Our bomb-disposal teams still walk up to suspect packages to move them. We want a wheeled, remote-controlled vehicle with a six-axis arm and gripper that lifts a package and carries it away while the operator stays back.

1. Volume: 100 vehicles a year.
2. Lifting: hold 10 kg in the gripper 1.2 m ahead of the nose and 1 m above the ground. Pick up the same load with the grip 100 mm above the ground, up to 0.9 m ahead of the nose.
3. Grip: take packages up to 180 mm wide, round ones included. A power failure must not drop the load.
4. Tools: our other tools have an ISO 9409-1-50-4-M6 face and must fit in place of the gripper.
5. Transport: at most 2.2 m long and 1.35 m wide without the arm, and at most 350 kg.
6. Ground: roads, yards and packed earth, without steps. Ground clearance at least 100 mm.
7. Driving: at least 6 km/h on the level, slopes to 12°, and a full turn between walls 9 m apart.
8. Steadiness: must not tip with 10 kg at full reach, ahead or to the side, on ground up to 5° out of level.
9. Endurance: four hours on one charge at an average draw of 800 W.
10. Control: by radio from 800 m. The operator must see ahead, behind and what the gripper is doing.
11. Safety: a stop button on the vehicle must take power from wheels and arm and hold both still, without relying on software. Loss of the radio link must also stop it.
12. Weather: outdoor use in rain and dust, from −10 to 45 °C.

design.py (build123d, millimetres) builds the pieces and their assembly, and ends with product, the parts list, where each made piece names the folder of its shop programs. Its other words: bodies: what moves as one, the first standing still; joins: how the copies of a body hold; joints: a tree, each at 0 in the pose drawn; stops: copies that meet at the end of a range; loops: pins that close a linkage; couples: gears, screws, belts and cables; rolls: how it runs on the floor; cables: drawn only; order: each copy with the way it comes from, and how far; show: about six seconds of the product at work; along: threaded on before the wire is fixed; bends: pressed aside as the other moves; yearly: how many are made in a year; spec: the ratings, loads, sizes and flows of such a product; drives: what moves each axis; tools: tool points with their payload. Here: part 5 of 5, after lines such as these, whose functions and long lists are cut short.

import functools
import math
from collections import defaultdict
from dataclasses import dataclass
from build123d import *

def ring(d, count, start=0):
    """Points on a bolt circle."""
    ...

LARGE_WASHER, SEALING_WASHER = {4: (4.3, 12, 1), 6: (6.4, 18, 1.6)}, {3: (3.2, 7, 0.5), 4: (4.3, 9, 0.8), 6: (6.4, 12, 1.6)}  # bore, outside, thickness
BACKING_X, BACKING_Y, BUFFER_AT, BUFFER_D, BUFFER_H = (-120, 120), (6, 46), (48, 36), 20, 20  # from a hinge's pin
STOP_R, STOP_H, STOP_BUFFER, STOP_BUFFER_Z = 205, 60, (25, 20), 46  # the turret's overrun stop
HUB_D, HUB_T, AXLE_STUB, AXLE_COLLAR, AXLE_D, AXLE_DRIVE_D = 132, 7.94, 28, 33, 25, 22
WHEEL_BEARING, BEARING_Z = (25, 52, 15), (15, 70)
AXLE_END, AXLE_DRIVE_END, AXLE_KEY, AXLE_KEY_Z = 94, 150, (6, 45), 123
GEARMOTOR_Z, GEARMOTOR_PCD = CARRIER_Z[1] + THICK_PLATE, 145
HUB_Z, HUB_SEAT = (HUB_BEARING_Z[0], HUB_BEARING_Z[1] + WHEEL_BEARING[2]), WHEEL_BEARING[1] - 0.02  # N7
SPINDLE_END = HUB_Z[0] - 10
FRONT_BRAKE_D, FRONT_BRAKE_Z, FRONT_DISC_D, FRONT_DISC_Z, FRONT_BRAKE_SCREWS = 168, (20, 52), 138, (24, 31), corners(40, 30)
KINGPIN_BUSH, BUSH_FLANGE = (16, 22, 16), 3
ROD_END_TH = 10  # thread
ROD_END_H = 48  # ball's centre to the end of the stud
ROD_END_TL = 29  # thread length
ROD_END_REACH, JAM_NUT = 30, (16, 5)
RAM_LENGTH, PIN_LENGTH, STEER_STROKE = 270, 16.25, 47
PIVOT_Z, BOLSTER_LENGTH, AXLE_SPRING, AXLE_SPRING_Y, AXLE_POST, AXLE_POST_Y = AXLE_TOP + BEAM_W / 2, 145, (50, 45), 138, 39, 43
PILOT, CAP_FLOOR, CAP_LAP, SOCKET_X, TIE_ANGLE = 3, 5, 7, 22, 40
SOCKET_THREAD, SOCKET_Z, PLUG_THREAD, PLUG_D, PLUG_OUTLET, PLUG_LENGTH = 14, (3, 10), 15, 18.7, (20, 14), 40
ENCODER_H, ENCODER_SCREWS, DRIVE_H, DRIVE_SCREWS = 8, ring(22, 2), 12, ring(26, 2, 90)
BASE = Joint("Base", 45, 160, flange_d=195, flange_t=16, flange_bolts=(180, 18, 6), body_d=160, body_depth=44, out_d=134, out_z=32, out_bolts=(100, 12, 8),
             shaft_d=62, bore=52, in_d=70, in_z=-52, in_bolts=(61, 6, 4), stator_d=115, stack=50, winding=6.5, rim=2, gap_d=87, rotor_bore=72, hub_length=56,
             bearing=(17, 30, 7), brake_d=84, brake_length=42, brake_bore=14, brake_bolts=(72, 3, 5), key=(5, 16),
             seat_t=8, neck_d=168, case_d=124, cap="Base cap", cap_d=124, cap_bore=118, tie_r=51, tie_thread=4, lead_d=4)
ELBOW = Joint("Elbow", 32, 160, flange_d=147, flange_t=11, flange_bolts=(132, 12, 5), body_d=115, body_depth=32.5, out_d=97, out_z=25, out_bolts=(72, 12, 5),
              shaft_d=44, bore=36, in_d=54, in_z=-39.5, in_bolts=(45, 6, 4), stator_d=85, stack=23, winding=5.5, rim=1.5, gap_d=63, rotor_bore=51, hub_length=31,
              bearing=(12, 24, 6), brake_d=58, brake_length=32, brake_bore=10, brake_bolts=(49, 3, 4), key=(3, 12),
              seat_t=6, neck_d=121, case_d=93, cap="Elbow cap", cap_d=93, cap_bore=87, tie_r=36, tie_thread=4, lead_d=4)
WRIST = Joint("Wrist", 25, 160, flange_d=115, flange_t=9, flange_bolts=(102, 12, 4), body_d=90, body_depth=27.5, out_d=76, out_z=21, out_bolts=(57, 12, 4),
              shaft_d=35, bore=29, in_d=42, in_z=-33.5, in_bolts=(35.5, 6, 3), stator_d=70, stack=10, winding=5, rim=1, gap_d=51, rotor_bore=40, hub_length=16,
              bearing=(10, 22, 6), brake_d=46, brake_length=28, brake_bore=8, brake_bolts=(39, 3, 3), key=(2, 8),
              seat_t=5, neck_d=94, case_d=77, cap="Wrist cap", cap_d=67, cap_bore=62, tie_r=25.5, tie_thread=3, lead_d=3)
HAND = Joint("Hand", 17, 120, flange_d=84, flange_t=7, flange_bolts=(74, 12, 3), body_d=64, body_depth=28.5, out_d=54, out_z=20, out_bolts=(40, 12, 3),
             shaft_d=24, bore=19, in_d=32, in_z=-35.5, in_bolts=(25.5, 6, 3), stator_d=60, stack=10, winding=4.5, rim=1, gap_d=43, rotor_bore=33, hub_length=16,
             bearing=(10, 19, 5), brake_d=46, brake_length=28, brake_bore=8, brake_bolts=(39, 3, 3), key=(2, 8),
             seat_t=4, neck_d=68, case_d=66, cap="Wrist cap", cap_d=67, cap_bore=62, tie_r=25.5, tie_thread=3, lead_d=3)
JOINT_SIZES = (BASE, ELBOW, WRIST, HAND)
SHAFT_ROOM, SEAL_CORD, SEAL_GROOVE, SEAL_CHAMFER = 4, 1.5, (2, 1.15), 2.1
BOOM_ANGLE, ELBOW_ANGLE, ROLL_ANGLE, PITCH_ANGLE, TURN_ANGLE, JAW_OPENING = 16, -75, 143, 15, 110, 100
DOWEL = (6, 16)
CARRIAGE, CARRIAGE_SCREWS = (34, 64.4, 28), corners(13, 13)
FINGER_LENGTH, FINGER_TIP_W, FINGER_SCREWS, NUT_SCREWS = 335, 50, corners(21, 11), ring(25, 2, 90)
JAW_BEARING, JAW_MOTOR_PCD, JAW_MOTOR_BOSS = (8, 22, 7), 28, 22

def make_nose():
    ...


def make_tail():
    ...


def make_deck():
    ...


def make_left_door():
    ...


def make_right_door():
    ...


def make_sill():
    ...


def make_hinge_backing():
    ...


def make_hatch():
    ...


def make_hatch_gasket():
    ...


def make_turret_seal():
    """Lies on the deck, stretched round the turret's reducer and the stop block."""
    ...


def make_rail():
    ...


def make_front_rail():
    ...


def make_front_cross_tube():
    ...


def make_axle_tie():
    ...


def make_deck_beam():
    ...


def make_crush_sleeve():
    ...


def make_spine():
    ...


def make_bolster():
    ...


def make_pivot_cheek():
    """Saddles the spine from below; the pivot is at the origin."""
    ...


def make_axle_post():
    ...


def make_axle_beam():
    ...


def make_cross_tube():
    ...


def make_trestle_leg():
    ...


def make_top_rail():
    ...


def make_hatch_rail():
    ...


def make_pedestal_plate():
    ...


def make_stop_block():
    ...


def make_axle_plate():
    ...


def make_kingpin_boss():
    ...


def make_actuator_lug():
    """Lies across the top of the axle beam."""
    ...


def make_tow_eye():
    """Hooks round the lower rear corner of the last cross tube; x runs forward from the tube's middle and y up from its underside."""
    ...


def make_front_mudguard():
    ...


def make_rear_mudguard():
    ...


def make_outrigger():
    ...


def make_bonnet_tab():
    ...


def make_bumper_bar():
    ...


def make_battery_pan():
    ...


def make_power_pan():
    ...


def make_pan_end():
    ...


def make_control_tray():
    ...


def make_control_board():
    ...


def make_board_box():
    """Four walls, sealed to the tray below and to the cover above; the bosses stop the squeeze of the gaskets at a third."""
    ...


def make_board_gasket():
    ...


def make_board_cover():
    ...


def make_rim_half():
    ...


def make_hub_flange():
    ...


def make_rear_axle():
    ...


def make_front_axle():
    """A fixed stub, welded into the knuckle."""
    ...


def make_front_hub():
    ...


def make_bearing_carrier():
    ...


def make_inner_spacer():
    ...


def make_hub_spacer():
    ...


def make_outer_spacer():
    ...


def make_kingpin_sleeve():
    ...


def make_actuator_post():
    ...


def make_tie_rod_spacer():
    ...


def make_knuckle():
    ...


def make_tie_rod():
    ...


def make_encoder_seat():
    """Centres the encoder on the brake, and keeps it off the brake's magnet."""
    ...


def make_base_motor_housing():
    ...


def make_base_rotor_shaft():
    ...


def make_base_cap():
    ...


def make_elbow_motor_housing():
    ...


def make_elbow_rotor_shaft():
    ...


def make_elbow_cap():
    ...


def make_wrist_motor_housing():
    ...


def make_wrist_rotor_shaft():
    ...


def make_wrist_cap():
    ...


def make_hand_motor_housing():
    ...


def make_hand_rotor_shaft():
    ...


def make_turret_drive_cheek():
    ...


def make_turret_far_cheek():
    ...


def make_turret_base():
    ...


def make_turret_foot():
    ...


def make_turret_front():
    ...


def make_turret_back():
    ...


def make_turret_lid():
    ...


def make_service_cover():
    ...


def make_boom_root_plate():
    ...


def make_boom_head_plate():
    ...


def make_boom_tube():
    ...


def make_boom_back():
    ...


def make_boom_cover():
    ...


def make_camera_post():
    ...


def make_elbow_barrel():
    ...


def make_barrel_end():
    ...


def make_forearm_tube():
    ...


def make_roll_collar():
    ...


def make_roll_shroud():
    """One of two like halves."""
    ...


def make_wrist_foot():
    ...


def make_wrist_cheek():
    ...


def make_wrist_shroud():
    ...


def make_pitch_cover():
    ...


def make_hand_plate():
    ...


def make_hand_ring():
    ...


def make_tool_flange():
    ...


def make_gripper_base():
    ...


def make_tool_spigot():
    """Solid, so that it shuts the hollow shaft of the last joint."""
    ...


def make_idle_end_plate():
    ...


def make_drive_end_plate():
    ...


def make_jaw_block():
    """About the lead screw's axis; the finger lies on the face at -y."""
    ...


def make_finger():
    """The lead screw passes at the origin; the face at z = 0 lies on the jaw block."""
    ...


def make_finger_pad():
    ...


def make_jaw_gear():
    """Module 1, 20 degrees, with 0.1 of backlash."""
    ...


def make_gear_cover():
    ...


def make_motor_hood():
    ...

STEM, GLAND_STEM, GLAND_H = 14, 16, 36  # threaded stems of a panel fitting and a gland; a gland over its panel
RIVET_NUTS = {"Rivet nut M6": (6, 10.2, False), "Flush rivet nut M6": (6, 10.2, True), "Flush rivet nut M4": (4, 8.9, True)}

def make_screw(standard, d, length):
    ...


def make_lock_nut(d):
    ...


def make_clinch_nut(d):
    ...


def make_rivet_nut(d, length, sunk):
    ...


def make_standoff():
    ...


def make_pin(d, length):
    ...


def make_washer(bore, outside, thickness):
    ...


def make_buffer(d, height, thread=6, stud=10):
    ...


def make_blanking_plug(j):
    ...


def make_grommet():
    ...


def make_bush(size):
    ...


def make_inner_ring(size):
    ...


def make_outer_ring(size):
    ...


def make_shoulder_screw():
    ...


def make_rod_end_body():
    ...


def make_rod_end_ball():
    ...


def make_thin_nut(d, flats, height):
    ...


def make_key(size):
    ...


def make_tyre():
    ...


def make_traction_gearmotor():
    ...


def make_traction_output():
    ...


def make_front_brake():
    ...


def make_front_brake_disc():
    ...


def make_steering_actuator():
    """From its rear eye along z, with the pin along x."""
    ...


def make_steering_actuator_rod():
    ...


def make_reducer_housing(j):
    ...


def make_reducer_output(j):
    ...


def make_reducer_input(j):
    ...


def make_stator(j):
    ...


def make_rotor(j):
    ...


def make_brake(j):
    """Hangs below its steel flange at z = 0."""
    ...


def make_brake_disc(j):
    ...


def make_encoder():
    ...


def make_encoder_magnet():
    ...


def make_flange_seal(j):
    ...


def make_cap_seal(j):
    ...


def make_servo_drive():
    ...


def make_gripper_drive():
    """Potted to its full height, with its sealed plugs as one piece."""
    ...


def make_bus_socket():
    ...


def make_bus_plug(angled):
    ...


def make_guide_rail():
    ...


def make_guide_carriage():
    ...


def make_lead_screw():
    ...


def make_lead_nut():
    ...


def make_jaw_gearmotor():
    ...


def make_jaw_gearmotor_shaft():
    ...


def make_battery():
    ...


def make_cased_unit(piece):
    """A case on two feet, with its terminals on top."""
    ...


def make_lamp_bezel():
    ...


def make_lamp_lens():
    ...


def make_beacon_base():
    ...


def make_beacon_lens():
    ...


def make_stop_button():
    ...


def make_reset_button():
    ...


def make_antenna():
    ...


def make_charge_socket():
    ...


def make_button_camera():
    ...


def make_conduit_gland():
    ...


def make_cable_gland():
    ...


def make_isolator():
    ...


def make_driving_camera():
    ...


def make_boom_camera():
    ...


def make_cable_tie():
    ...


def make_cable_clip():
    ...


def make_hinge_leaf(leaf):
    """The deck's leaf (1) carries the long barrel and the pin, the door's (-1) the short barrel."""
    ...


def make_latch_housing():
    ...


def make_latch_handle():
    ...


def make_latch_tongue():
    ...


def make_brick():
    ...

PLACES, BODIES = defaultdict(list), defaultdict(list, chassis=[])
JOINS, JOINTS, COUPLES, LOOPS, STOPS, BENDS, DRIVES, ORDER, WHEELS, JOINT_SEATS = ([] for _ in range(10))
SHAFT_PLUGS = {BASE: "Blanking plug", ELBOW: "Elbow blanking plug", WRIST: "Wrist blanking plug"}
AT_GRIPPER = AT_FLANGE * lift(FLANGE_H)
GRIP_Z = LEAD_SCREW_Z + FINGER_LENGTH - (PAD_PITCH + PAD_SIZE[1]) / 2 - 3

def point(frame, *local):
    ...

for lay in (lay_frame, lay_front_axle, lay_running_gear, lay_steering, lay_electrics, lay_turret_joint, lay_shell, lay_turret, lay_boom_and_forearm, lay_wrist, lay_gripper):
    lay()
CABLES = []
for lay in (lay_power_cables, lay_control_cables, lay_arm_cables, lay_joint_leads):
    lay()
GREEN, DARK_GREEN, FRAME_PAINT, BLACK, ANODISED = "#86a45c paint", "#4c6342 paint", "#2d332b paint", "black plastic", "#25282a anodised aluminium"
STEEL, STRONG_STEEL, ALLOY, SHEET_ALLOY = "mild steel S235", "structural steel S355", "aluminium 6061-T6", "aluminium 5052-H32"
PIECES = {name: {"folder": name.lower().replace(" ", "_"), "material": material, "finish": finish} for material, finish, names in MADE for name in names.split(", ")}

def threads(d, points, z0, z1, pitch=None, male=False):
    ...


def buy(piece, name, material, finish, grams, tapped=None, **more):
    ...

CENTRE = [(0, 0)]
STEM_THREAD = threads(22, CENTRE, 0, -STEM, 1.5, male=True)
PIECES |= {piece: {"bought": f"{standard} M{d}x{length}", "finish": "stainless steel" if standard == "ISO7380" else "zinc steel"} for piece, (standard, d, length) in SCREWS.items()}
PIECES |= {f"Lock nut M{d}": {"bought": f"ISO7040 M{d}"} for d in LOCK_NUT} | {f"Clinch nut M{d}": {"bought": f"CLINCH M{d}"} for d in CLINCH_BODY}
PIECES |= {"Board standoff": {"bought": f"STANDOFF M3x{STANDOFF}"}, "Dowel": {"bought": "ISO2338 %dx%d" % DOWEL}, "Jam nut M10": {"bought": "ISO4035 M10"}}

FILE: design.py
PIECES |= {f"Sealing washer M{d}": {"bought": f"NYLON M{d}", "finish": BLACK} for d in SEALING_WASHER}
for bearing, number in (("Wheel", 6205), ("Jaw", 608), ("Base tail", 6903), ("Elbow tail", 6901), ("Wrist tail", 6900), ("Hand tail", 6800)):
    PIECES |= {f"{bearing} bearing {part} ring": {"bought": f"BEARING {number}"} for part in ("inner", "outer")}
# Reducer torque and masses, motor torque and masses, brake torque and masses.
for j, gear_nm, gear_g, motor_nm, motor_g, brake_nm, brake_g in (
        (BASE, 402, (6800, 2000, 860), 8.2, (1472, 683), 6, (1150, 90)), (ELBOW, 137, (3060, 900, 400), 2.4, (464, 191), 2, (390, 35)),
        (WRIST, 67, (1428, 420, 200), 0.75, (195, 72), 0.5, (200, 15)), (HAND, 24, (680, 200, 120), 0.5, (140, 54), 0.5, (200, 15))):
    unit = f"strain wave reducer, hollow unit {j.size}, {j.ratio} to 1, {gear_nm} N m, bore {j.bore}, with output pilot"
    buy(f"{j.name} reducer housing", unit, "alloy steel", "dark grey paint", gear_g[0])
    buy(f"{j.name} reducer output", unit, "bearing steel", "nickel", gear_g[1], threads(j.out_bolts[2], ring(*j.out_bolts[:2]), j.out_z, j.out_z - 1.5 * j.out_bolts[2]))
    buy(f"{j.name} reducer input", unit, "alloy steel", "nickel", gear_g[2], threads(j.in_bolts[2], ring(*j.in_bolts[:2]), j.in_z, j.in_z + 4.5))
    unit = f"frameless torque motor {j.stator_d} x {j.stack}, bore {j.rotor_bore}, {motor_nm} N m, 48 V"
    buy(f"{j.name} motor stator", unit, "laminated silicon steel", "copper", motor_g[0])
    buy(f"{j.name} motor rotor", unit, "steel ring with neodymium magnets", "nickel", motor_g[1])
    unit = f"spring-applied servo brake {brake_nm} N m, 24 V, bore {j.brake_bore}, {j.brake_d} x {j.brake_length}, flange, centring recess behind"
    buy(f"{j.name} brake", unit, STEEL, "zinc steel", brake_g[0], threads(3, ENCODER_SCREWS, -j.brake_length, 6 - j.brake_length))
    buy(f"{j.name} brake disc", unit, "steel hub, disc with linings", "black", brake_g[1])
    PIECES[f"{j.cap} seal"] = {"bought": f"ORING {j.cap_bore - 0.1 - 2 * SEAL_GROOVE[1]:.1f}x{SEAL_CORD}", "material": "rubber NBR", "finish": "black rubber"}
    PIECES[f"{j.name} flange seal"] = {"bought": f"ORING {j.body_d}x{SEAL_CORD}", "material": "rubber NBR", "finish": "black rubber"}
buy("Encoder", "magnetic kit encoder, absolute, multi-turn, 17 bit, BiSS-C", "PBT", BLACK, 8)
buy("Encoder magnet", "encoder magnet 6 x 2.5, magnetised across", "neodymium", "nickel", 0.5)
buy("Servo drive", "miniature servo drive 48 V 25 A, 50 A peak, CANopen, brake output, 35 x 30", "aluminium", "#1f4d8c paint", 25, threads(3, DRIVE_SCREWS, 0, 6))
buy("Gripper drive", "miniature servo drive 48 V 25 A, 50 A peak, CANopen, 35 x 30, potted in its case, sealed plugs, IP67", "aluminium", "#1f4d8c paint", 40, threads(3, DRIVE_SCREWS, 0, 6))
contacts = "keyed, crimp contacts, 63 V, 4 power 16 A and 4 signal 4 A, IP67"
buy("Bus socket", f"M15 hybrid panel socket, {contacts}", "nickel-plated brass", "nickel", 14,
    threads(SOCKET_THREAD, CENTRE, 0, -CAP_FLOOR, 1, male=True) + threads(PLUG_THREAD, CENTRE, *SOCKET_Z, 1, male=True))

for kind in ("Straight", "Angled"):
    buy(f"{kind} bus plug", f"M15 hybrid {kind.lower()} plug, {contacts}", "nickel-plated brass", BLACK, 31, threads(PLUG_THREAD, CENTRE, *SOCKET_Z, 1))
unit = "brushless planetary gear motor 48 V 1.5 kW, 30 to 1, 100 rpm, 130 N m, hollow shaft 22, Hall sensors and encoder, spring brake 8 N m 24 V 25 W with hand release, IP66"
buy("Traction gearmotor", unit, "aluminium", "dark grey paint", 13000, threads(8, ring(GEARMOTOR_PCD, 4, 45), 0, 12))
buy("Traction gearmotor output", unit, "alloy steel", "nickel", 400)
unit = "thin spring-applied brake 40 N m, 24 V 25 W, 168 x 32, disc for a square hub, potted coil, with release screws"
buy("Front brake", unit, STEEL, "zinc steel", 2900, threads(8, FRONT_BRAKE_SCREWS, FRONT_BRAKE_Z[1], FRONT_BRAKE_Z[1] - 14))
buy("Front brake disc", unit, "steel disc with linings", "black", 260)
unit = "electric linear actuator 48 V 90 W, 1500 N, 25 mm/s, stroke 100, rod tapped M10, brake, potentiometer, IP66"
buy("Steering actuator", unit, "aluminium", "dark grey paint", 1500)
buy("Steering actuator rod", unit, "stainless steel", "stainless steel", 280, threads(10, CENTRE, RAM_LENGTH - ROD_END_REACH, RAM_LENGTH - ROD_END_REACH - 24))
unit = "rod end M10, male, right-hand, bore 10, 14 kN"
buy("Rod end", unit, "zinc steel", "zinc steel", 37.1, threads(ROD_END_TH, CENTRE, -ROD_END_H, ROD_END_TL - ROD_END_H, male=True))
buy("Rod end ball", unit, "bearing steel", "chrome", 16.9)
buy("Axle spring", "rubber buffer 50 x 45 M10, 70 Shore A, 380 N/mm, one stud 28 mm", "rubber", "black rubber", 150, threads(10, CENTRE, 0, -28, male=True))
buy("Tyre", "block-tread traction tyre 4.00-8 for a split rim, with tube and valve, 230 kg", "rubber", "black rubber", 2030)
buy("Steering pin, thread lock", "shoulder screw 10 x 16, M8, ISO 7379, 12.9", "alloy steel", "zinc steel", 24, threads(8, CENTRE, 0, -13, male=True))
buy("Axle lock nut", "self-locking shaft nut M25x1.5, 32 across flats, 7 high", "steel", "zinc steel", 22, threads(AXLE_D, CENTRE, 0, 7, 1.5))
for piece, end, nut in (("Rear axle", AXLE_END, BEARING_Z[1] + WHEEL_BEARING[2]), ("Front axle", SPINDLE_END, HUB_Z[0])):
    PIECES[piece]["threads"] = threads(AXLE_D, CENTRE, end, nut, 1.5, male=True)
for piece, (w, length) in (("Axle key", AXLE_KEY), *((f"{j.name} brake key", j.key) for j in JOINT_SIZES)):
    buy(piece, f"parallel key {w} x {w} x {length}, DIN 6885 A", "steel C45", "steel", round(w * w * length * 0.0075, 1))
buy("Kingpin bush", "flanged sintered bush 16 x 22 x 16, flange 28 x 3", "sintered bronze", "bronze", 24)
for (piece, (d, length, _)), kind, grams in zip(RIVET_NUTS.items(), ("flat head, sheet 0.5-3", "countersunk head, sheet 1.5-3.5", "countersunk head, sheet 1.5-3.5"), (4.3, 3.4, 1.2)):
    buy(piece, f"round-shank rivet nut M{d}, {kind}, drawn as set", "steel", "zinc steel", grams, threads(d, CENTRE, 0, -length))
for d, grams in ((4, 0.8), (6, 2.8)):
    buy(f"Large washer M{d}", "large washer %g x %g x %g, ISO 7093, painted" % LARGE_WASHER[d], "stainless steel", GREEN, grams)
buy("Door buffer", "rubber buffer 20 x 20 M6, one stud 10 mm", "rubber", "black rubber", 14, threads(6, CENTRE, 0, -10, male=True))
buy("Turret buffer", "rubber buffer 25 x 20 M6, one stud 10 mm", "rubber", "black rubber", 21, threads(6, CENTRE, 0, -10, male=True))
for (j, piece), grams in zip(SHAFT_PLUGS.items(), (14, 8, 6)):
    buy(piece, f"ribbed rubber blanking plug for a {j.shaft_d + SHAFT_ROOM} mm hole", "rubber EPDM", "black rubber", grams)
buy("Gland nut", "gland locknut M25x1.5, hexagon 32, 6 thick, nylon", "PA6", BLACK, 2.7, threads(25, CENTRE, 0, 6, 1.5))
buy("Conduit gland", "conduit gland M25x1.5, long thread, for 28 mm conduit, with split seal for three cables, IP68", "PA6", BLACK, 26, threads(25, CENTRE, 0, -GLAND_STEM, 1.5, male=True))
buy("Cable gland", "cable gland M12 x 1.5, long thread, cable 3.5 to 7 mm, nylon, IP68", "PA6", BLACK, 4, threads(12, CENTRE, 0, -STEM, 1.5, male=True))
buy("Cable gland nut", "gland locknut M12x1.5, hexagon 17, 5 thick, nylon", "PA6", BLACK, 0.8, threads(12, CENTRE, 0, 5, 1.5))
buy("Panel nut", "thin panel nut M22x1.5, hexagon 27, 3 thick, nylon", "PA6", BLACK, 1, threads(22, CENTRE, 0, 3, 1.5))
buy("Grommet", "push-in rubber grommet for a 25 mm hole, bore 19, 3 mm panel", "rubber EPDM", "black rubber", 2.5)
buy("Cable tie", "nylon cable tie 2.5 wide, drawn closed and cut off", "PA6", BLACK, 0.3, flexible=True)
buy("Cable clip", "nylon P-clip for a 16 mm bundle and an M4 screw, 10 wide", "PA6", BLACK, 1)
unit = "profile rail 15, 344 long, with two caged-ball carriages, 14.2 kN, static moment 175 N m"
buy("Guide rail", unit, "stainless steel", "stainless steel", 440)
buy("Guide carriage", unit, "stainless steel", "stainless steel", 220, threads(4, CARRIAGE_SCREWS, CARRIAGE[2], CARRIAGE[2] - 5))
unit = "lead screw Tr10x2, right and left hand, with two flange nuts"
buy("Lead screw", unit, "stainless steel", "stainless steel", 175)
buy("Lead nut", unit, "phosphor bronze", "bronze", 45, threads(4, NUT_SCREWS, 0, 7))
unit = "brushless planetary gear motor 36 mm, 48 V 55 W, 300 rpm, 1.2 N m, encoder, shaft seal, IP65"
buy("Jaw gearmotor", unit, "steel", "zinc steel", 600, threads(3, ring(JAW_MOTOR_PCD, 4, 45), 0, -7))
buy("Jaw gearmotor shaft", unit, "stainless steel", "stainless steel", 11)
buy("Battery", "lithium iron phosphate battery 48 V 80 Ah with management board, protection, thermistor, two handles rated 50 kg each for a hoist's sling and a polarised 175 A plug", "steel", "#27384a paint", 42000)
for piece, name, finish, grams in (
        ("Traction drive", "brushless motor controller 48 V 40 A, 100 A peak, CANopen, two brake outputs with their own supply, IP66", "anodised aluminium", 1300),
        ("Contactor", "sealed DC contactor 48 V 150 A, coil 24 V 4 W, with mirror contact", BLACK, 380), ("Main fuse", "fuse 58 V 125 A in a covered holder", BLACK, 120),
        ("Charge fuse", "fuse 58 V 25 A in a covered holder", BLACK, 45), ("Branch fuse", "fuse 58 V 15 A in a covered holder", BLACK, 45),
        ("Charge diode", "potted ideal diode module 80 V 40 A", "anodised aluminium", 70), ("Junction box", "terminal box 63 V 20 A, eight ways, five glands, IP67", BLACK, 130),
        ("Fuse block", "blade fuse block 32 V with return bar and five fused ways, 5, 3, 2, 5 and 7.5 A, IP67", BLACK, 190),
        ("Safety relay", "two-channel safety relay 24 V 3 W, PL e, cross-fault watch, monitored reset, four contacts 6 A, in an IP66 case", BLACK, 420),
        ("Bus block", "covered distribution block 58 V 150 A with return stud and four fused ways, 60, 60, 5 and 15 A", BLACK, 300), ("Converter", "DC converter 48 V to 24 V, 360 W, fused, IP67", "anodised aluminium", 750),
        ("Precharge resistor", "precharge resistor 47 ohm 50 W in an aluminium case", "gold", 40), ("Computer", "fanless vehicle computer 24 V 30 W, CAN, four powered coaxial camera ports, IP67", ANODISED, 1300),
        ("Radio", "data and video radio 24 V 12 W, 900 MHz and 2.4 GHz, 1 km, with outside antenna ports, IP67", ANODISED, 300), ("Inertial unit", "satellite and inertial navigation unit 24 V 1 W, IP67", "red paint", 70),
        ("Steering drive", "brushed motor controller 48 V 10 A, CANopen, brake output, IP66", "anodised aluminium", 110)):
    buy(piece, name, "PBT" if finish == BLACK else "aluminium", finish, grams)
for piece, name, finish, grams in (
        ("Lamp bezel", "round LED lamp 24 V 6 W, 66 across, IP67", "dark grey plastic", 90), ("Beacon base", "amber LED beacon 24 V 5 W, 76 across, IP66", BLACK, 140),
        ("Stop button", "emergency stop button 40, 22 mm cut-out, two break contacts 24 V 6 A, IP65", "red plastic", 55), ("Antenna", "stub antenna 28 x 34 for radio and satellite bands", BLACK, 45),
        ("Charge socket", "capped charge socket 58 V 30 A, IP67", "dark grey plastic", 50), ("Button camera", "panel camera 32 across, 2 W, IP67", BLACK, 45),
        ("Isolator", "battery isolator switch 48 V 200 A, IP66", "red plastic", 180), ("Reset button", "push button, 22 mm cut-out, one make contact 24 V 6 A, IP65", "blue plastic", 35),
        ("Driving camera", "fixed wide-angle driving camera 8 W, IP67", "#54585c plastic", 700)):
    buy(piece, name, "PA6", finish, grams, STEM_THREAD)
buy("Lamp lens", PIECES["Lamp bezel"]["bought"], "PC", "white plastic", 12)
buy("Beacon lens", PIECES["Beacon base"]["bought"], "PC", "#ff8c10 plastic", 70)
buy("Boom camera", "bullet camera 22 x 76, 2 W, IP67", "aluminium", "dark grey paint", 70, threads(3, ring(26, 2), 0, 6))
for leaf, grams in (("deck", 125), ("door", 83)):
    buy(f"Hinge {leaf} leaf", "torque hinge 60 x 60, 4 N m, for M6, opens to 180 degrees", "zinc", GREEN, grams)
unit = "quarter-turn latch with wing handle and detent, M22"
buy("Latch housing", unit, "zinc", "dark grey paint", 40, STEM_THREAD)
buy("Latch handle", unit, "zinc", "dark grey paint", 60, threads(6, CENTRE, -STEM - 2.9, -5))
buy("Latch tongue", "cranked latch tongue 50, square 8", "steel", "zinc steel", 28)
buy("Brick", "aerated concrete brick 230 x 100 x 80", "aerated concrete", "#ece6d4 paint", 1000, prop=True)


def copies(piece, shape):
    return [at * shape for at in PLACES[piece]]


if __name__ == "__main__":
    assembly = Compound(children=[
        *copies("Rail", make_rail()),  # Rail
        *copies("Cross tube", make_cross_tube()),  # Cross tube
        *copies("Spine", make_spine()),  # Spine
        *copies("Axle post", make_axle_post()),  # Axle post
        *copies("Axle beam", make_axle_beam()),  # Axle beam
        *copies("Actuator lug", make_actuator_lug()),  # Actuator lug
        *copies("Bumper bar", make_bumper_bar()),  # Bumper bar
        *copies("Kingpin boss", make_kingpin_boss()),  # Kingpin boss
        *copies("Trestle leg", make_trestle_leg()),  # Trestle leg
        *copies("Deck beam", make_deck_beam()),  # Deck beam
        *copies("Pedestal plate", make_pedestal_plate()),  # Pedestal plate
        *copies("Top rail", make_top_rail()),  # Top rail
        *copies("Axle plate", make_axle_plate()),  # Axle plate
        *copies("Bonnet tab", make_bonnet_tab()),  # Bonnet tab
        *copies("Outrigger", make_outrigger()),  # Outrigger
        *copies("Hatch rail", make_hatch_rail()),  # Hatch rail
        *copies("Front rail", make_front_rail()),  # Front rail
        *copies("Front cross tube", make_front_cross_tube()),  # Front cross tube
        *copies("Axle tie", make_axle_tie()),  # Axle tie
        *copies("Bolster", make_bolster()),  # Bolster
        *copies("Pivot cheek", make_pivot_cheek()),  # Pivot cheek
        *copies("Crush sleeve", make_crush_sleeve()),  # Crush sleeve
        *copies("Stop block", make_stop_block()),  # Stop block
        *copies("Tow eye", make_tow_eye()),  # Tow eye
        *copies("Front mudguard", make_front_mudguard()),  # Front mudguard
        *copies("Rear mudguard", make_rear_mudguard()),  # Rear mudguard
        *copies("Bearing carrier", make_bearing_carrier()),  # Bearing carrier
        *copies("Rear axle", make_rear_axle()),  # Rear axle
        *copies("Hub flange", make_hub_flange()),  # Hub flange
        *copies("Outer spacer", make_outer_spacer()),  # Outer spacer
        *copies("Inner spacer", make_inner_spacer()),  # Inner spacer
        *copies("Hub spacer", make_hub_spacer()),  # Hub spacer
        *copies("Rim half", make_rim_half()),  # Rim half
        *copies("Knuckle", make_knuckle()),  # Knuckle
        *copies("Front axle", make_front_axle()),  # Front axle
        *copies("Kingpin sleeve", make_kingpin_sleeve()),  # Kingpin sleeve
        *copies("Tie rod", make_tie_rod()),  # Tie rod
        *copies("Actuator post", make_actuator_post()),  # Actuator post
        *copies("Tie rod spacer", make_tie_rod_spacer()),  # Tie rod spacer
        *copies("Front hub", make_front_hub()),  # Front hub
        *copies("Battery pan", make_battery_pan()),  # Battery pan
        *copies("Pan end", make_pan_end()),  # Pan end
        *copies("Power pan", make_power_pan()),  # Power pan
        *copies("Control tray", make_control_tray()),  # Control tray
        *copies("Control board", make_control_board()),  # Control board
        *copies("Board cover", make_board_cover()),  # Board cover
        *copies("Board box", make_board_box()),  # Board box
        *copies("Board gasket", make_board_gasket()),  # Board gasket
        *copies("Base rotor shaft", make_base_rotor_shaft()),  # Base rotor shaft
        *copies("Base motor housing", make_base_motor_housing()),  # Base motor housing
        *copies("Base cap", make_base_cap()),  # Base cap
        *copies("Encoder seat", make_encoder_seat()),  # Encoder seat
        *copies("Deck", make_deck()),  # Deck
        *copies("Sill", make_sill()),  # Sill
        *copies("Right door", make_right_door()),  # Right door
        *copies("Hinge backing", make_hinge_backing()),  # Hinge backing
        *copies("Left door", make_left_door()),  # Left door
        *copies("Tail", make_tail()),  # Tail
        *copies("Nose", make_nose()),  # Nose
        *copies("Hatch gasket", make_hatch_gasket()),  # Hatch gasket
        *copies("Hatch", make_hatch()),  # Hatch
        *copies("Turret base", make_turret_base()),  # Turret base
        *copies("Turret foot", make_turret_foot()),  # Turret foot
        *copies("Turret seal", make_turret_seal()),  # Turret seal
        *copies("Turret drive cheek", make_turret_drive_cheek()),  # Turret drive cheek
        *copies("Turret far cheek", make_turret_far_cheek()),  # Turret far cheek
        *copies("Turret front", make_turret_front()),  # Turret front
        *copies("Turret back", make_turret_back()),  # Turret back
        *copies("Turret lid", make_turret_lid()),  # Turret lid
        *copies("Service cover", make_service_cover()),  # Service cover
        *copies("Boom tube", make_boom_tube()),  # Boom tube
        *copies("Boom root plate", make_boom_root_plate()),  # Boom root plate
        *copies("Boom head plate", make_boom_head_plate()),  # Boom head plate
        *copies("Boom back", make_boom_back()),  # Boom back
        *copies("Camera post", make_camera_post()),  # Camera post
        *copies("Elbow barrel", make_elbow_barrel()),  # Elbow barrel
        *copies("Barrel end", make_barrel_end()),  # Barrel end
        *copies("Forearm tube", make_forearm_tube()),  # Forearm tube
        *copies("Roll collar", make_roll_collar()),  # Roll collar
        *copies("Elbow rotor shaft", make_elbow_rotor_shaft()),  # Elbow rotor shaft
        *copies("Elbow motor housing", make_elbow_motor_housing()),  # Elbow motor housing
        *copies("Elbow cap", make_elbow_cap()),  # Elbow cap
        *copies("Wrist rotor shaft", make_wrist_rotor_shaft()),  # Wrist rotor shaft
        *copies("Wrist motor housing", make_wrist_motor_housing()),  # Wrist motor housing
        *copies("Wrist cap", make_wrist_cap()),  # Wrist cap
        *copies("Roll shroud", make_roll_shroud()),  # Roll shroud
        *copies("Boom cover", make_boom_cover()),  # Boom cover
        *copies("Wrist foot", make_wrist_foot()),  # Wrist foot
        *copies("Wrist cheek", make_wrist_cheek()),  # Wrist cheek
        *copies("Hand plate", make_hand_plate()),  # Hand plate
        *copies("Hand ring", make_hand_ring()),  # Hand ring
        *copies("Hand rotor shaft", make_hand_rotor_shaft()),  # Hand rotor shaft
        *copies("Hand motor housing", make_hand_motor_housing()),  # Hand motor housing
        *copies("Tool flange", make_tool_flange()),  # Tool flange
        *copies("Wrist shroud", make_wrist_shroud()),  # Wrist shroud
        *copies("Pitch cover", make_pitch_cover()),  # Pitch cover
        *copies("Gripper base", make_gripper_base()),  # Gripper base
        *copies("Tool spigot", make_tool_spigot()),  # Tool spigot
        *copies("Jaw block", make_jaw_block()),  # Jaw block
        *copies("Finger", make_finger()),  # Finger
        *copies("Finger pad", make_finger_pad()),  # Finger pad
        *copies("Drive end plate", make_drive_end_plate()),  # Drive end plate
        *copies("Idle end plate", make_idle_end_plate()),  # Idle end plate
        *copies("Jaw gear", make_jaw_gear()),  # Jaw gear
        *copies("Gear cover", make_gear_cover()),  # Gear cover
        *copies("Motor hood", make_motor_hood()),  # Motor hood
        *copies("Clinch nut M6", make_clinch_nut(6)),  # Clinch nut M6
        *copies("Flush rivet nut M6", make_rivet_nut(*RIVET_NUTS["Flush rivet nut M6"])),  # Flush rivet nut M6
        *copies("Rivet nut M6", make_rivet_nut(*RIVET_NUTS["Rivet nut M6"])),  # Rivet nut M6
        *copies("Kingpin bush", make_bush(KINGPIN_BUSH)),  # Kingpin bush
        *copies("Wheel bearing outer ring", make_outer_ring(WHEEL_BEARING)),  # Wheel bearing outer ring
        *copies("Wheel bearing inner ring", make_inner_ring(WHEEL_BEARING)),  # Wheel bearing inner ring
        *copies("Axle lock nut", make_thin_nut(AXLE_D, 32, 7)),  # Axle lock nut
        *copies("Axle key", make_key(AXLE_KEY)),  # Axle key
        *copies("Traction gearmotor", make_traction_gearmotor()),  # Traction gearmotor
        *copies("Traction gearmotor output", make_traction_output()),  # Traction gearmotor output
        *copies("Tyre", make_tyre()),  # Tyre
        *copies("Lock nut M8", make_lock_nut(8)),  # Lock nut M8
        *copies("Lock nut M10", make_lock_nut(10)),  # Lock nut M10
        *copies("Steering pin, thread lock", make_shoulder_screw()),  # Steering pin, thread lock
        *copies("Steering actuator", make_steering_actuator()),  # Steering actuator
        *copies("Steering actuator rod", make_steering_actuator_rod()),  # Steering actuator rod
        *copies("Rod end", make_rod_end_body()),  # Rod end
        *copies("Rod end ball", make_rod_end_ball()),  # Rod end ball
        *copies("Jam nut M10", make_thin_nut(10, *JAM_NUT)),  # Jam nut M10
        *copies("Front brake", make_front_brake()),  # Front brake
        *copies("Front brake disc", make_front_brake_disc()),  # Front brake disc
        *copies("Axle spring", make_buffer(*AXLE_SPRING, 10, 28)),  # Axle spring
        *copies("Large washer M6", make_washer(*LARGE_WASHER[6])),  # Large washer M6
        *copies("Clinch nut M4", make_clinch_nut(4)),  # Clinch nut M4
        *copies("Traction drive", make_cased_unit("Traction drive")),  # Traction drive
        *copies("Contactor", make_cased_unit("Contactor")),  # Contactor
        *copies("Bus block", make_cased_unit("Bus block")),  # Bus block
        *copies("Converter", make_cased_unit("Converter")),  # Converter
        *copies("Precharge resistor", make_cased_unit("Precharge resistor")),  # Precharge resistor
        *copies("Board standoff", make_standoff()),  # Board standoff
        *copies("Main fuse", make_cased_unit("Main fuse")),  # Main fuse
        *copies("Charge fuse", make_cased_unit("Charge fuse")),  # Charge fuse
        *copies("Computer", make_cased_unit("Computer")),  # Computer
        *copies("Radio", make_cased_unit("Radio")),  # Radio
        *copies("Inertial unit", make_cased_unit("Inertial unit")),  # Inertial unit
        *copies("Steering drive", make_cased_unit("Steering drive")),  # Steering drive
        *copies("Branch fuse", make_cased_unit("Branch fuse")),  # Branch fuse
        *copies("Charge diode", make_cased_unit("Charge diode")),  # Charge diode
        *copies("Junction box", make_cased_unit("Junction box")),  # Junction box
        *copies("Fuse block", make_cased_unit("Fuse block")),  # Fuse block
        *copies("Safety relay", make_cased_unit("Safety relay")),  # Safety relay
        *copies("Cable gland", make_cable_gland()),  # Cable gland
        *copies("Cable gland nut", make_thin_nut(12, 17, 5)),  # Cable gland nut
        *copies("Battery", make_battery()),  # Battery
        *copies("Base reducer housing", make_reducer_housing(BASE)),  # Base reducer housing
        *copies("Base reducer output", make_reducer_output(BASE)),  # Base reducer output
        *copies("Base reducer input", make_reducer_input(BASE)),  # Base reducer input
        *copies("Base flange seal", make_flange_seal(BASE)),  # Base flange seal
        *copies("Base motor rotor", make_rotor(BASE)),  # Base motor rotor
        *copies("Base tail bearing inner ring", make_inner_ring(BASE.bearing)),  # Base tail bearing inner ring
        *copies("Base tail bearing outer ring", make_outer_ring(BASE.bearing)),  # Base tail bearing outer ring
        *copies("Base brake key", make_key(BASE.key)),  # Base brake key
        *copies("Base motor stator", make_stator(BASE)),  # Base motor stator
        *copies("Base brake", make_brake(BASE)),  # Base brake
        *copies("Base brake disc", make_brake_disc(BASE)),  # Base brake disc
        *copies("Encoder magnet", make_encoder_magnet()),  # Encoder magnet
        *copies("Encoder", make_encoder()),  # Encoder
        *copies("Base cap seal", make_cap_seal(BASE)),  # Base cap seal
        *copies("Servo drive", make_servo_drive()),  # Servo drive
        *copies("Gripper drive", make_gripper_drive()),  # Gripper drive
        *copies("Sealing washer M3", make_washer(*SEALING_WASHER[3])),  # Sealing washer M3
        *copies("Sealing washer M4", make_washer(*SEALING_WASHER[4])),  # Sealing washer M4
        *copies("Bus socket", make_bus_socket()),  # Bus socket
        *copies("Straight bus plug", make_bus_plug(angled=False)),  # Straight bus plug
        *copies("Conduit gland", make_conduit_gland()),  # Conduit gland
        *copies("Gland nut", make_thin_nut(25, 32, 6)),  # Gland nut
        *copies("Antenna", make_antenna()),  # Antenna
        *copies("Panel nut", make_thin_nut(22, 27, 3)),  # Panel nut
        *copies("Latch housing", make_latch_housing()),  # Latch housing
        *copies("Latch handle", make_latch_handle()),  # Latch handle
        *copies("Latch tongue", make_latch_tongue()),  # Latch tongue
        *copies("Hinge deck leaf", make_hinge_leaf(1)),  # Hinge deck leaf
        *copies("Hinge door leaf", make_hinge_leaf(-1)),  # Hinge door leaf
        *copies("Door buffer", make_buffer(BUFFER_D, BUFFER_H)),  # Door buffer
        *copies("Turret buffer", make_buffer(*STOP_BUFFER)),  # Turret buffer
        *copies("Stop button", make_stop_button()),  # Stop button
        *copies("Reset button", make_reset_button()),  # Reset button
        *copies("Button camera", make_button_camera()),  # Button camera
        *copies("Isolator", make_isolator()),  # Isolator
        *copies("Charge socket", make_charge_socket()),  # Charge socket
        *copies("Lamp bezel", make_lamp_bezel()),  # Lamp bezel
        *copies("Lamp lens", make_lamp_lens()),  # Lamp lens
        *copies("Beacon base", make_beacon_base()),  # Beacon base
        *copies("Beacon lens", make_beacon_lens()),  # Beacon lens
        *copies("Driving camera", make_driving_camera()),  # Driving camera
        *copies("Sealing washer M6", make_washer(*SEALING_WASHER[6])),  # Sealing washer M6
        *copies("Blanking plug", make_blanking_plug(BASE)),  # Blanking plug
        *copies("Elbow blanking plug", make_blanking_plug(ELBOW)),  # Elbow blanking plug
        *copies("Wrist blanking plug", make_blanking_plug(WRIST)),  # Wrist blanking plug
        *copies("Angled bus plug", make_bus_plug(angled=True)),  # Angled bus plug
        *copies("Flush rivet nut M4", make_rivet_nut(*RIVET_NUTS["Flush rivet nut M4"])),  # Flush rivet nut M4
        *copies("Boom camera", make_boom_camera()),  # Boom camera
        *copies("Cable clip", make_cable_clip()),  # Cable clip
        *copies("Large washer M4", make_washer(*LARGE_WASHER[4])),  # Large washer M4
        *copies("Grommet", make_grommet()),  # Grommet
        *copies("Elbow reducer housing", make_reducer_housing(ELBOW)),  # Elbow reducer housing
        *copies("Elbow reducer output", make_reducer_output(ELBOW)),  # Elbow reducer output
        *copies("Elbow reducer input", make_reducer_input(ELBOW)),  # Elbow reducer input
        *copies("Elbow flange seal", make_flange_seal(ELBOW)),  # Elbow flange seal
        *copies("Elbow motor rotor", make_rotor(ELBOW)),  # Elbow motor rotor
        *copies("Elbow tail bearing inner ring", make_inner_ring(ELBOW.bearing)),  # Elbow tail bearing inner ring
        *copies("Elbow tail bearing outer ring", make_outer_ring(ELBOW.bearing)),  # Elbow tail bearing outer ring
        *copies("Elbow brake key", make_key(ELBOW.key)),  # Elbow brake key
        *copies("Elbow motor stator", make_stator(ELBOW)),  # Elbow motor stator
        *copies("Elbow brake", make_brake(ELBOW)),  # Elbow brake
        *copies("Elbow brake disc", make_brake_disc(ELBOW)),  # Elbow brake disc
        *copies("Elbow cap seal", make_cap_seal(ELBOW)),  # Elbow cap seal
        *copies("Wrist reducer housing", make_reducer_housing(WRIST)),  # Wrist reducer housing
        *copies("Wrist reducer output", make_reducer_output(WRIST)),  # Wrist reducer output
        *copies("Wrist reducer input", make_reducer_input(WRIST)),  # Wrist reducer input
        *copies("Wrist flange seal", make_flange_seal(WRIST)),  # Wrist flange seal
        *copies("Wrist motor rotor", make_rotor(WRIST)),  # Wrist motor rotor
        *copies("Wrist tail bearing inner ring", make_inner_ring(WRIST.bearing)),  # Wrist tail bearing inner ring
        *copies("Wrist tail bearing outer ring", make_outer_ring(WRIST.bearing)),  # Wrist tail bearing outer ring
        *copies("Wrist brake key", make_key(WRIST.key)),  # Wrist brake key
        *copies("Wrist motor stator", make_stator(WRIST)),  # Wrist motor stator
        *copies("Wrist brake", make_brake(WRIST)),  # Wrist brake
        *copies("Wrist brake disc", make_brake_disc(WRIST)),  # Wrist brake disc
        *copies("Wrist cap seal", make_cap_seal(WRIST)),  # Wrist cap seal
        *copies("Hand reducer housing", make_reducer_housing(HAND)),  # Hand reducer housing
        *copies("Hand reducer output", make_reducer_output(HAND)),  # Hand reducer output
        *copies("Hand reducer input", make_reducer_input(HAND)),  # Hand reducer input
        *copies("Hand flange seal", make_flange_seal(HAND)),  # Hand flange seal
        *copies("Hand motor rotor", make_rotor(HAND)),  # Hand motor rotor
        *copies("Hand tail bearing inner ring", make_inner_ring(HAND.bearing)),  # Hand tail bearing inner ring
        *copies("Hand tail bearing outer ring", make_outer_ring(HAND.bearing)),  # Hand tail bearing outer ring
        *copies("Hand brake key", make_key(HAND.key)),  # Hand brake key
        *copies("Hand motor stator", make_stator(HAND)),  # Hand motor stator
        *copies("Hand brake", make_brake(HAND)),  # Hand brake
        *copies("Hand brake disc", make_brake_disc(HAND)),  # Hand brake disc
        *copies("Cable tie", make_cable_tie()),  # Cable tie
        *copies("Dowel", make_pin(*DOWEL)),  # Dowel
        *copies("Guide rail", make_guide_rail()),  # Guide rail
        *copies("Guide carriage", make_guide_carriage()),  # Guide carriage
        *copies("Lead screw", make_lead_screw()),  # Lead screw
        *copies("Lead nut", make_lead_nut()),  # Lead nut
        *copies("Jaw bearing outer ring", make_outer_ring(JAW_BEARING)),  # Jaw bearing outer ring
        *copies("Jaw bearing inner ring", make_inner_ring(JAW_BEARING)),  # Jaw bearing inner ring
        *copies("Jaw gearmotor", make_jaw_gearmotor()),  # Jaw gearmotor
        *copies("Jaw gearmotor shaft", make_jaw_gearmotor_shaft()),  # Jaw gearmotor shaft
        *copies("Brick", make_brick()),  # Brick
        *copies("Countersunk screw M6x18, nylon lock patch", make_screw("ISO10642", 6, 18)),  # Countersunk screw M6x18, nylon lock patch
        *copies("Set screw M4x6, thread lock", make_screw("ISO4026", 4, 6)),  # Set screw M4x6, thread lock
        *copies("Cap screw M3x10, thread lock", make_screw("ISO4762", 3, 10)),  # Cap screw M3x10, thread lock
        *copies("Cap screw M3x12, thread lock", make_screw("ISO4762", 3, 12)),  # Cap screw M3x12, thread lock
        *copies("Cap screw M3x14, thread lock", make_screw("ISO4762", 3, 14)),  # Cap screw M3x14, thread lock
        *copies("Cap screw M3x16, thread lock", make_screw("ISO4762", 3, 16)),  # Cap screw M3x16, thread lock
        *copies("Cap screw M3x20, thread lock", make_screw("ISO4762", 3, 20)),  # Cap screw M3x20, thread lock
        *copies("Cap screw M3x35, thread lock", make_screw("ISO4762", 3, 35)),  # Cap screw M3x35, thread lock
        *copies("Cap screw M3x65, thread lock", make_screw("ISO4762", 3, 65)),  # Cap screw M3x65, thread lock
        *copies("Cap screw M4x10, thread lock", make_screw("ISO4762", 4, 10)),  # Cap screw M4x10, thread lock
        *copies("Cap screw M4x12, thread lock", make_screw("ISO4762", 4, 12)),  # Cap screw M4x12, thread lock
        *copies("Cap screw M4x14, thread lock", make_screw("ISO4762", 4, 14)),  # Cap screw M4x14, thread lock
        *copies("Cap screw M4x16, thread lock", make_screw("ISO4762", 4, 16)),  # Cap screw M4x16, thread lock
        *copies("Cap screw M4x20, thread lock", make_screw("ISO4762", 4, 20)),  # Cap screw M4x20, thread lock
        *copies("Cap screw M4x25, thread lock", make_screw("ISO4762", 4, 25)),  # Cap screw M4x25, thread lock
        *copies("Cap screw M4x35, thread lock", make_screw("ISO4762", 4, 35)),  # Cap screw M4x35, thread lock
        *copies("Cap screw M4x40, thread lock", make_screw("ISO4762", 4, 40)),  # Cap screw M4x40, thread lock
        *copies("Cap screw M4x50, thread lock", make_screw("ISO4762", 4, 50)),  # Cap screw M4x50, thread lock
        *copies("Cap screw M4x70, thread lock", make_screw("ISO4762", 4, 70)),  # Cap screw M4x70, thread lock
        *copies("Cap screw M4x80, thread lock", make_screw("ISO4762", 4, 80)),  # Cap screw M4x80, thread lock
        *copies("Cap screw M5x16, thread lock", make_screw("ISO4762", 5, 16)),  # Cap screw M5x16, thread lock
        *copies("Cap screw M5x18, thread lock", make_screw("ISO4762", 5, 18)),  # Cap screw M5x18, thread lock
        *copies("Cap screw M5x20, thread lock", make_screw("ISO4762", 5, 20)),  # Cap screw M5x20, thread lock
        *copies("Cap screw M5x25, thread lock", make_screw("ISO4762", 5, 25)),  # Cap screw M5x25, thread lock
        *copies("Cap screw M5x50, thread lock", make_screw("ISO4762", 5, 50)),  # Cap screw M5x50, thread lock
        *copies("Cap screw M6x10, thread lock", make_screw("ISO4762", 6, 10)),  # Cap screw M6x10, thread lock
        *copies("Cap screw M6x12, thread lock", make_screw("ISO4762", 6, 12)),  # Cap screw M6x12, thread lock
        *copies("Cap screw M6x14, thread lock", make_screw("ISO4762", 6, 14)),  # Cap screw M6x14, thread lock
        *copies("Cap screw M6x35, thread lock", make_screw("ISO4762", 6, 35)),  # Cap screw M6x35, thread lock
        *copies("Cap screw M8x16, thread lock", make_screw("ISO4762", 8, 16)),  # Cap screw M8x16, thread lock
        *copies("Cap screw M8x20, thread lock", make_screw("ISO4762", 8, 20)),  # Cap screw M8x20, thread lock
        *copies("Cap screw M8x22, thread lock", make_screw("ISO4762", 8, 22)),  # Cap screw M8x22, thread lock
        *copies("Cap screw M8x25, thread lock", make_screw("ISO4762", 8, 25)),  # Cap screw M8x25, thread lock
        *copies("Cap screw M8x30, thread lock", make_screw("ISO4762", 8, 30)),  # Cap screw M8x30, thread lock
        *copies("Cap screw M10x55, thread lock", make_screw("ISO4762", 10, 55)),  # Cap screw M10x55, thread lock
        *copies("Cap screw M10x65, thread lock", make_screw("ISO4762", 10, 65)),  # Cap screw M10x65, thread lock
        *copies("Cap screw M10x90, thread lock", make_screw("ISO4762", 10, 90)),  # Cap screw M10x90, thread lock
        *copies("Cap screw M10x150, thread lock", make_screw("ISO4762", 10, 150)),  # Cap screw M10x150, thread lock
        *copies("Button screw M4x10, nylon lock patch", make_screw("ISO7380", 4, 10)),  # Button screw M4x10, nylon lock patch
        *copies("Button screw M4x14, nylon lock patch", make_screw("ISO7380", 4, 14)),  # Button screw M4x14, nylon lock patch
        *copies("Button screw M4x16, nylon lock patch", make_screw("ISO7380", 4, 16)),  # Button screw M4x16, nylon lock patch
        *copies("Button screw M6x16, nylon lock patch", make_screw("ISO7380", 6, 16)),  # Button screw M6x16, nylon lock patch
        *copies("Button screw M6x20, nylon lock patch", make_screw("ISO7380", 6, 20)),  # Button screw M6x20, nylon lock patch
    ])

product = {
    "name": "Bomb-disposal unmanned ground vehicle: wheeled outdoor robot with a six-axis arm and gripper",
    "yearly": 100,
    "pieces": PIECES,
    "bodies": dict(BODIES),
    "joins": JOINS,
    "joints": JOINTS,
    "couples": COUPLES,
    "loops": LOOPS,
    "stops": STOPS,
    "bends": BENDS,
    "drives": DRIVES,
    "rolls": {"along": [1, 0, 0], "wheels": WHEELS},
    "tools": [{"on": "Finger pad-1", "at": point(AT_GRIPPER, 0, JAW_OPENING / 2, GRIP_Z), "payload_kg": 10}],
    # 48 V rail, 125 A: Battery, Main fuse, Isolator, two Contactors in series, Bus block; 25 mm2 leads. Its fused ways feed each Traction drive (60 A), the Steering drive (5 A) and the arm (15 A).
    # A Branch fuse (15 A) ahead of the first Contactor feeds the Converter, and one ahead of the second the Precharge resistor, which fills the bus through the arm's fused way.
    # Charge socket (30 A): through the Charge diode, which keeps its contacts dead, and the Charge fuse (25 A), ahead of the Isolator.
    # 24 V rail, 15 A, 12.5 A with all on: Converter, Fuse block. Its ways, with their loads: Computer, Radio, Inertial unit and cameras 5 A (2.4); Control board with lamps, beacon and the
    # logic of all drives 3 A (1.6); Safety relay and contactor coils 2 A (0.5); arm brakes 5 A (3.5); wheel brakes 7.5 A (4.2). Both brake ways pass contacts of the Safety relay.
    # 3.3 V rail, 0.5 A: on the Control board, for its controller and CAN transceiver.
    # Each Traction gearmotor (37 A, 75 A peak), its brake, Hall sensors and encoder: its own Traction drive, by a 10 mm hybrid cable. The Front brake of that side: the same drive, by a 5 mm cable.
    # Steering actuator (2.5 A), its 48 V brake and potentiometer: Steering drive, by a 6 mm cable.
    # Each arm motor (14 A peak at most), its brake and Encoder: the Servo drive in its cap, by their own leads. Jaw gearmotor and encoder: the Gripper drive.
    # The six Servo drives and the Gripper drive: one hybrid cable from the Junction box, plug to plug, 9 mm to the forearm and 7 mm beyond. Power contacts: 48 V (8 A with all axes moving), brake 24 V and
    # their returns; signal contacts: logic 24 V, its return and CAN. Each camera: its own coaxial lead from the Computer, for supply and video.
    # Both Stop buttons: two channels in series to the Safety relay, 5 mm cable. Its four contacts cut each contactor coil, the arm brakes and the wheel brakes, so every drive loses
    # its power and every spring brake closes without software. It closes again only on the Reset button, with the mirror contacts of both Contactors shut.
    # Coils, lamps and beacon: low-side switches on the Control board, 4 mm cables. Antennas: Radio and Inertial unit. There is no fan.
    # Limits, watched by the Inertial unit: slopes to 15 degrees; full reach only on ground within 8 degrees of level and at under 0.5 m/s.
    # Zero of an arm axis: its two witness dots give the motor's turn, and the Encoder's stored angle the place within that turn.
    "cables": CABLES,
    "order": ORDER,
    "show": [
        {"move": {"shoulder": 32, "elbow": 15, "forearm roll": 35, "wrist pitch": 30}, "seconds": 1.3},
        {"move": {"roll": 600}, "light": True, "seconds": 1.2},
        {"move": {"turret": -80, "tool turn": 90, "steering": 30}, "seconds": 1.3},
        {"move": {"shoulder": -24, "elbow": -29, "wrist pitch": 21}, "seconds": 1.3},
        {"move": {"jaws": 50}, "seconds": 0.8},
    ],
    "spec": {"grams": 270000, "volts": 48, "watts": 800, "run_hours": 4, "use": "vehicle, outdoor"},
}
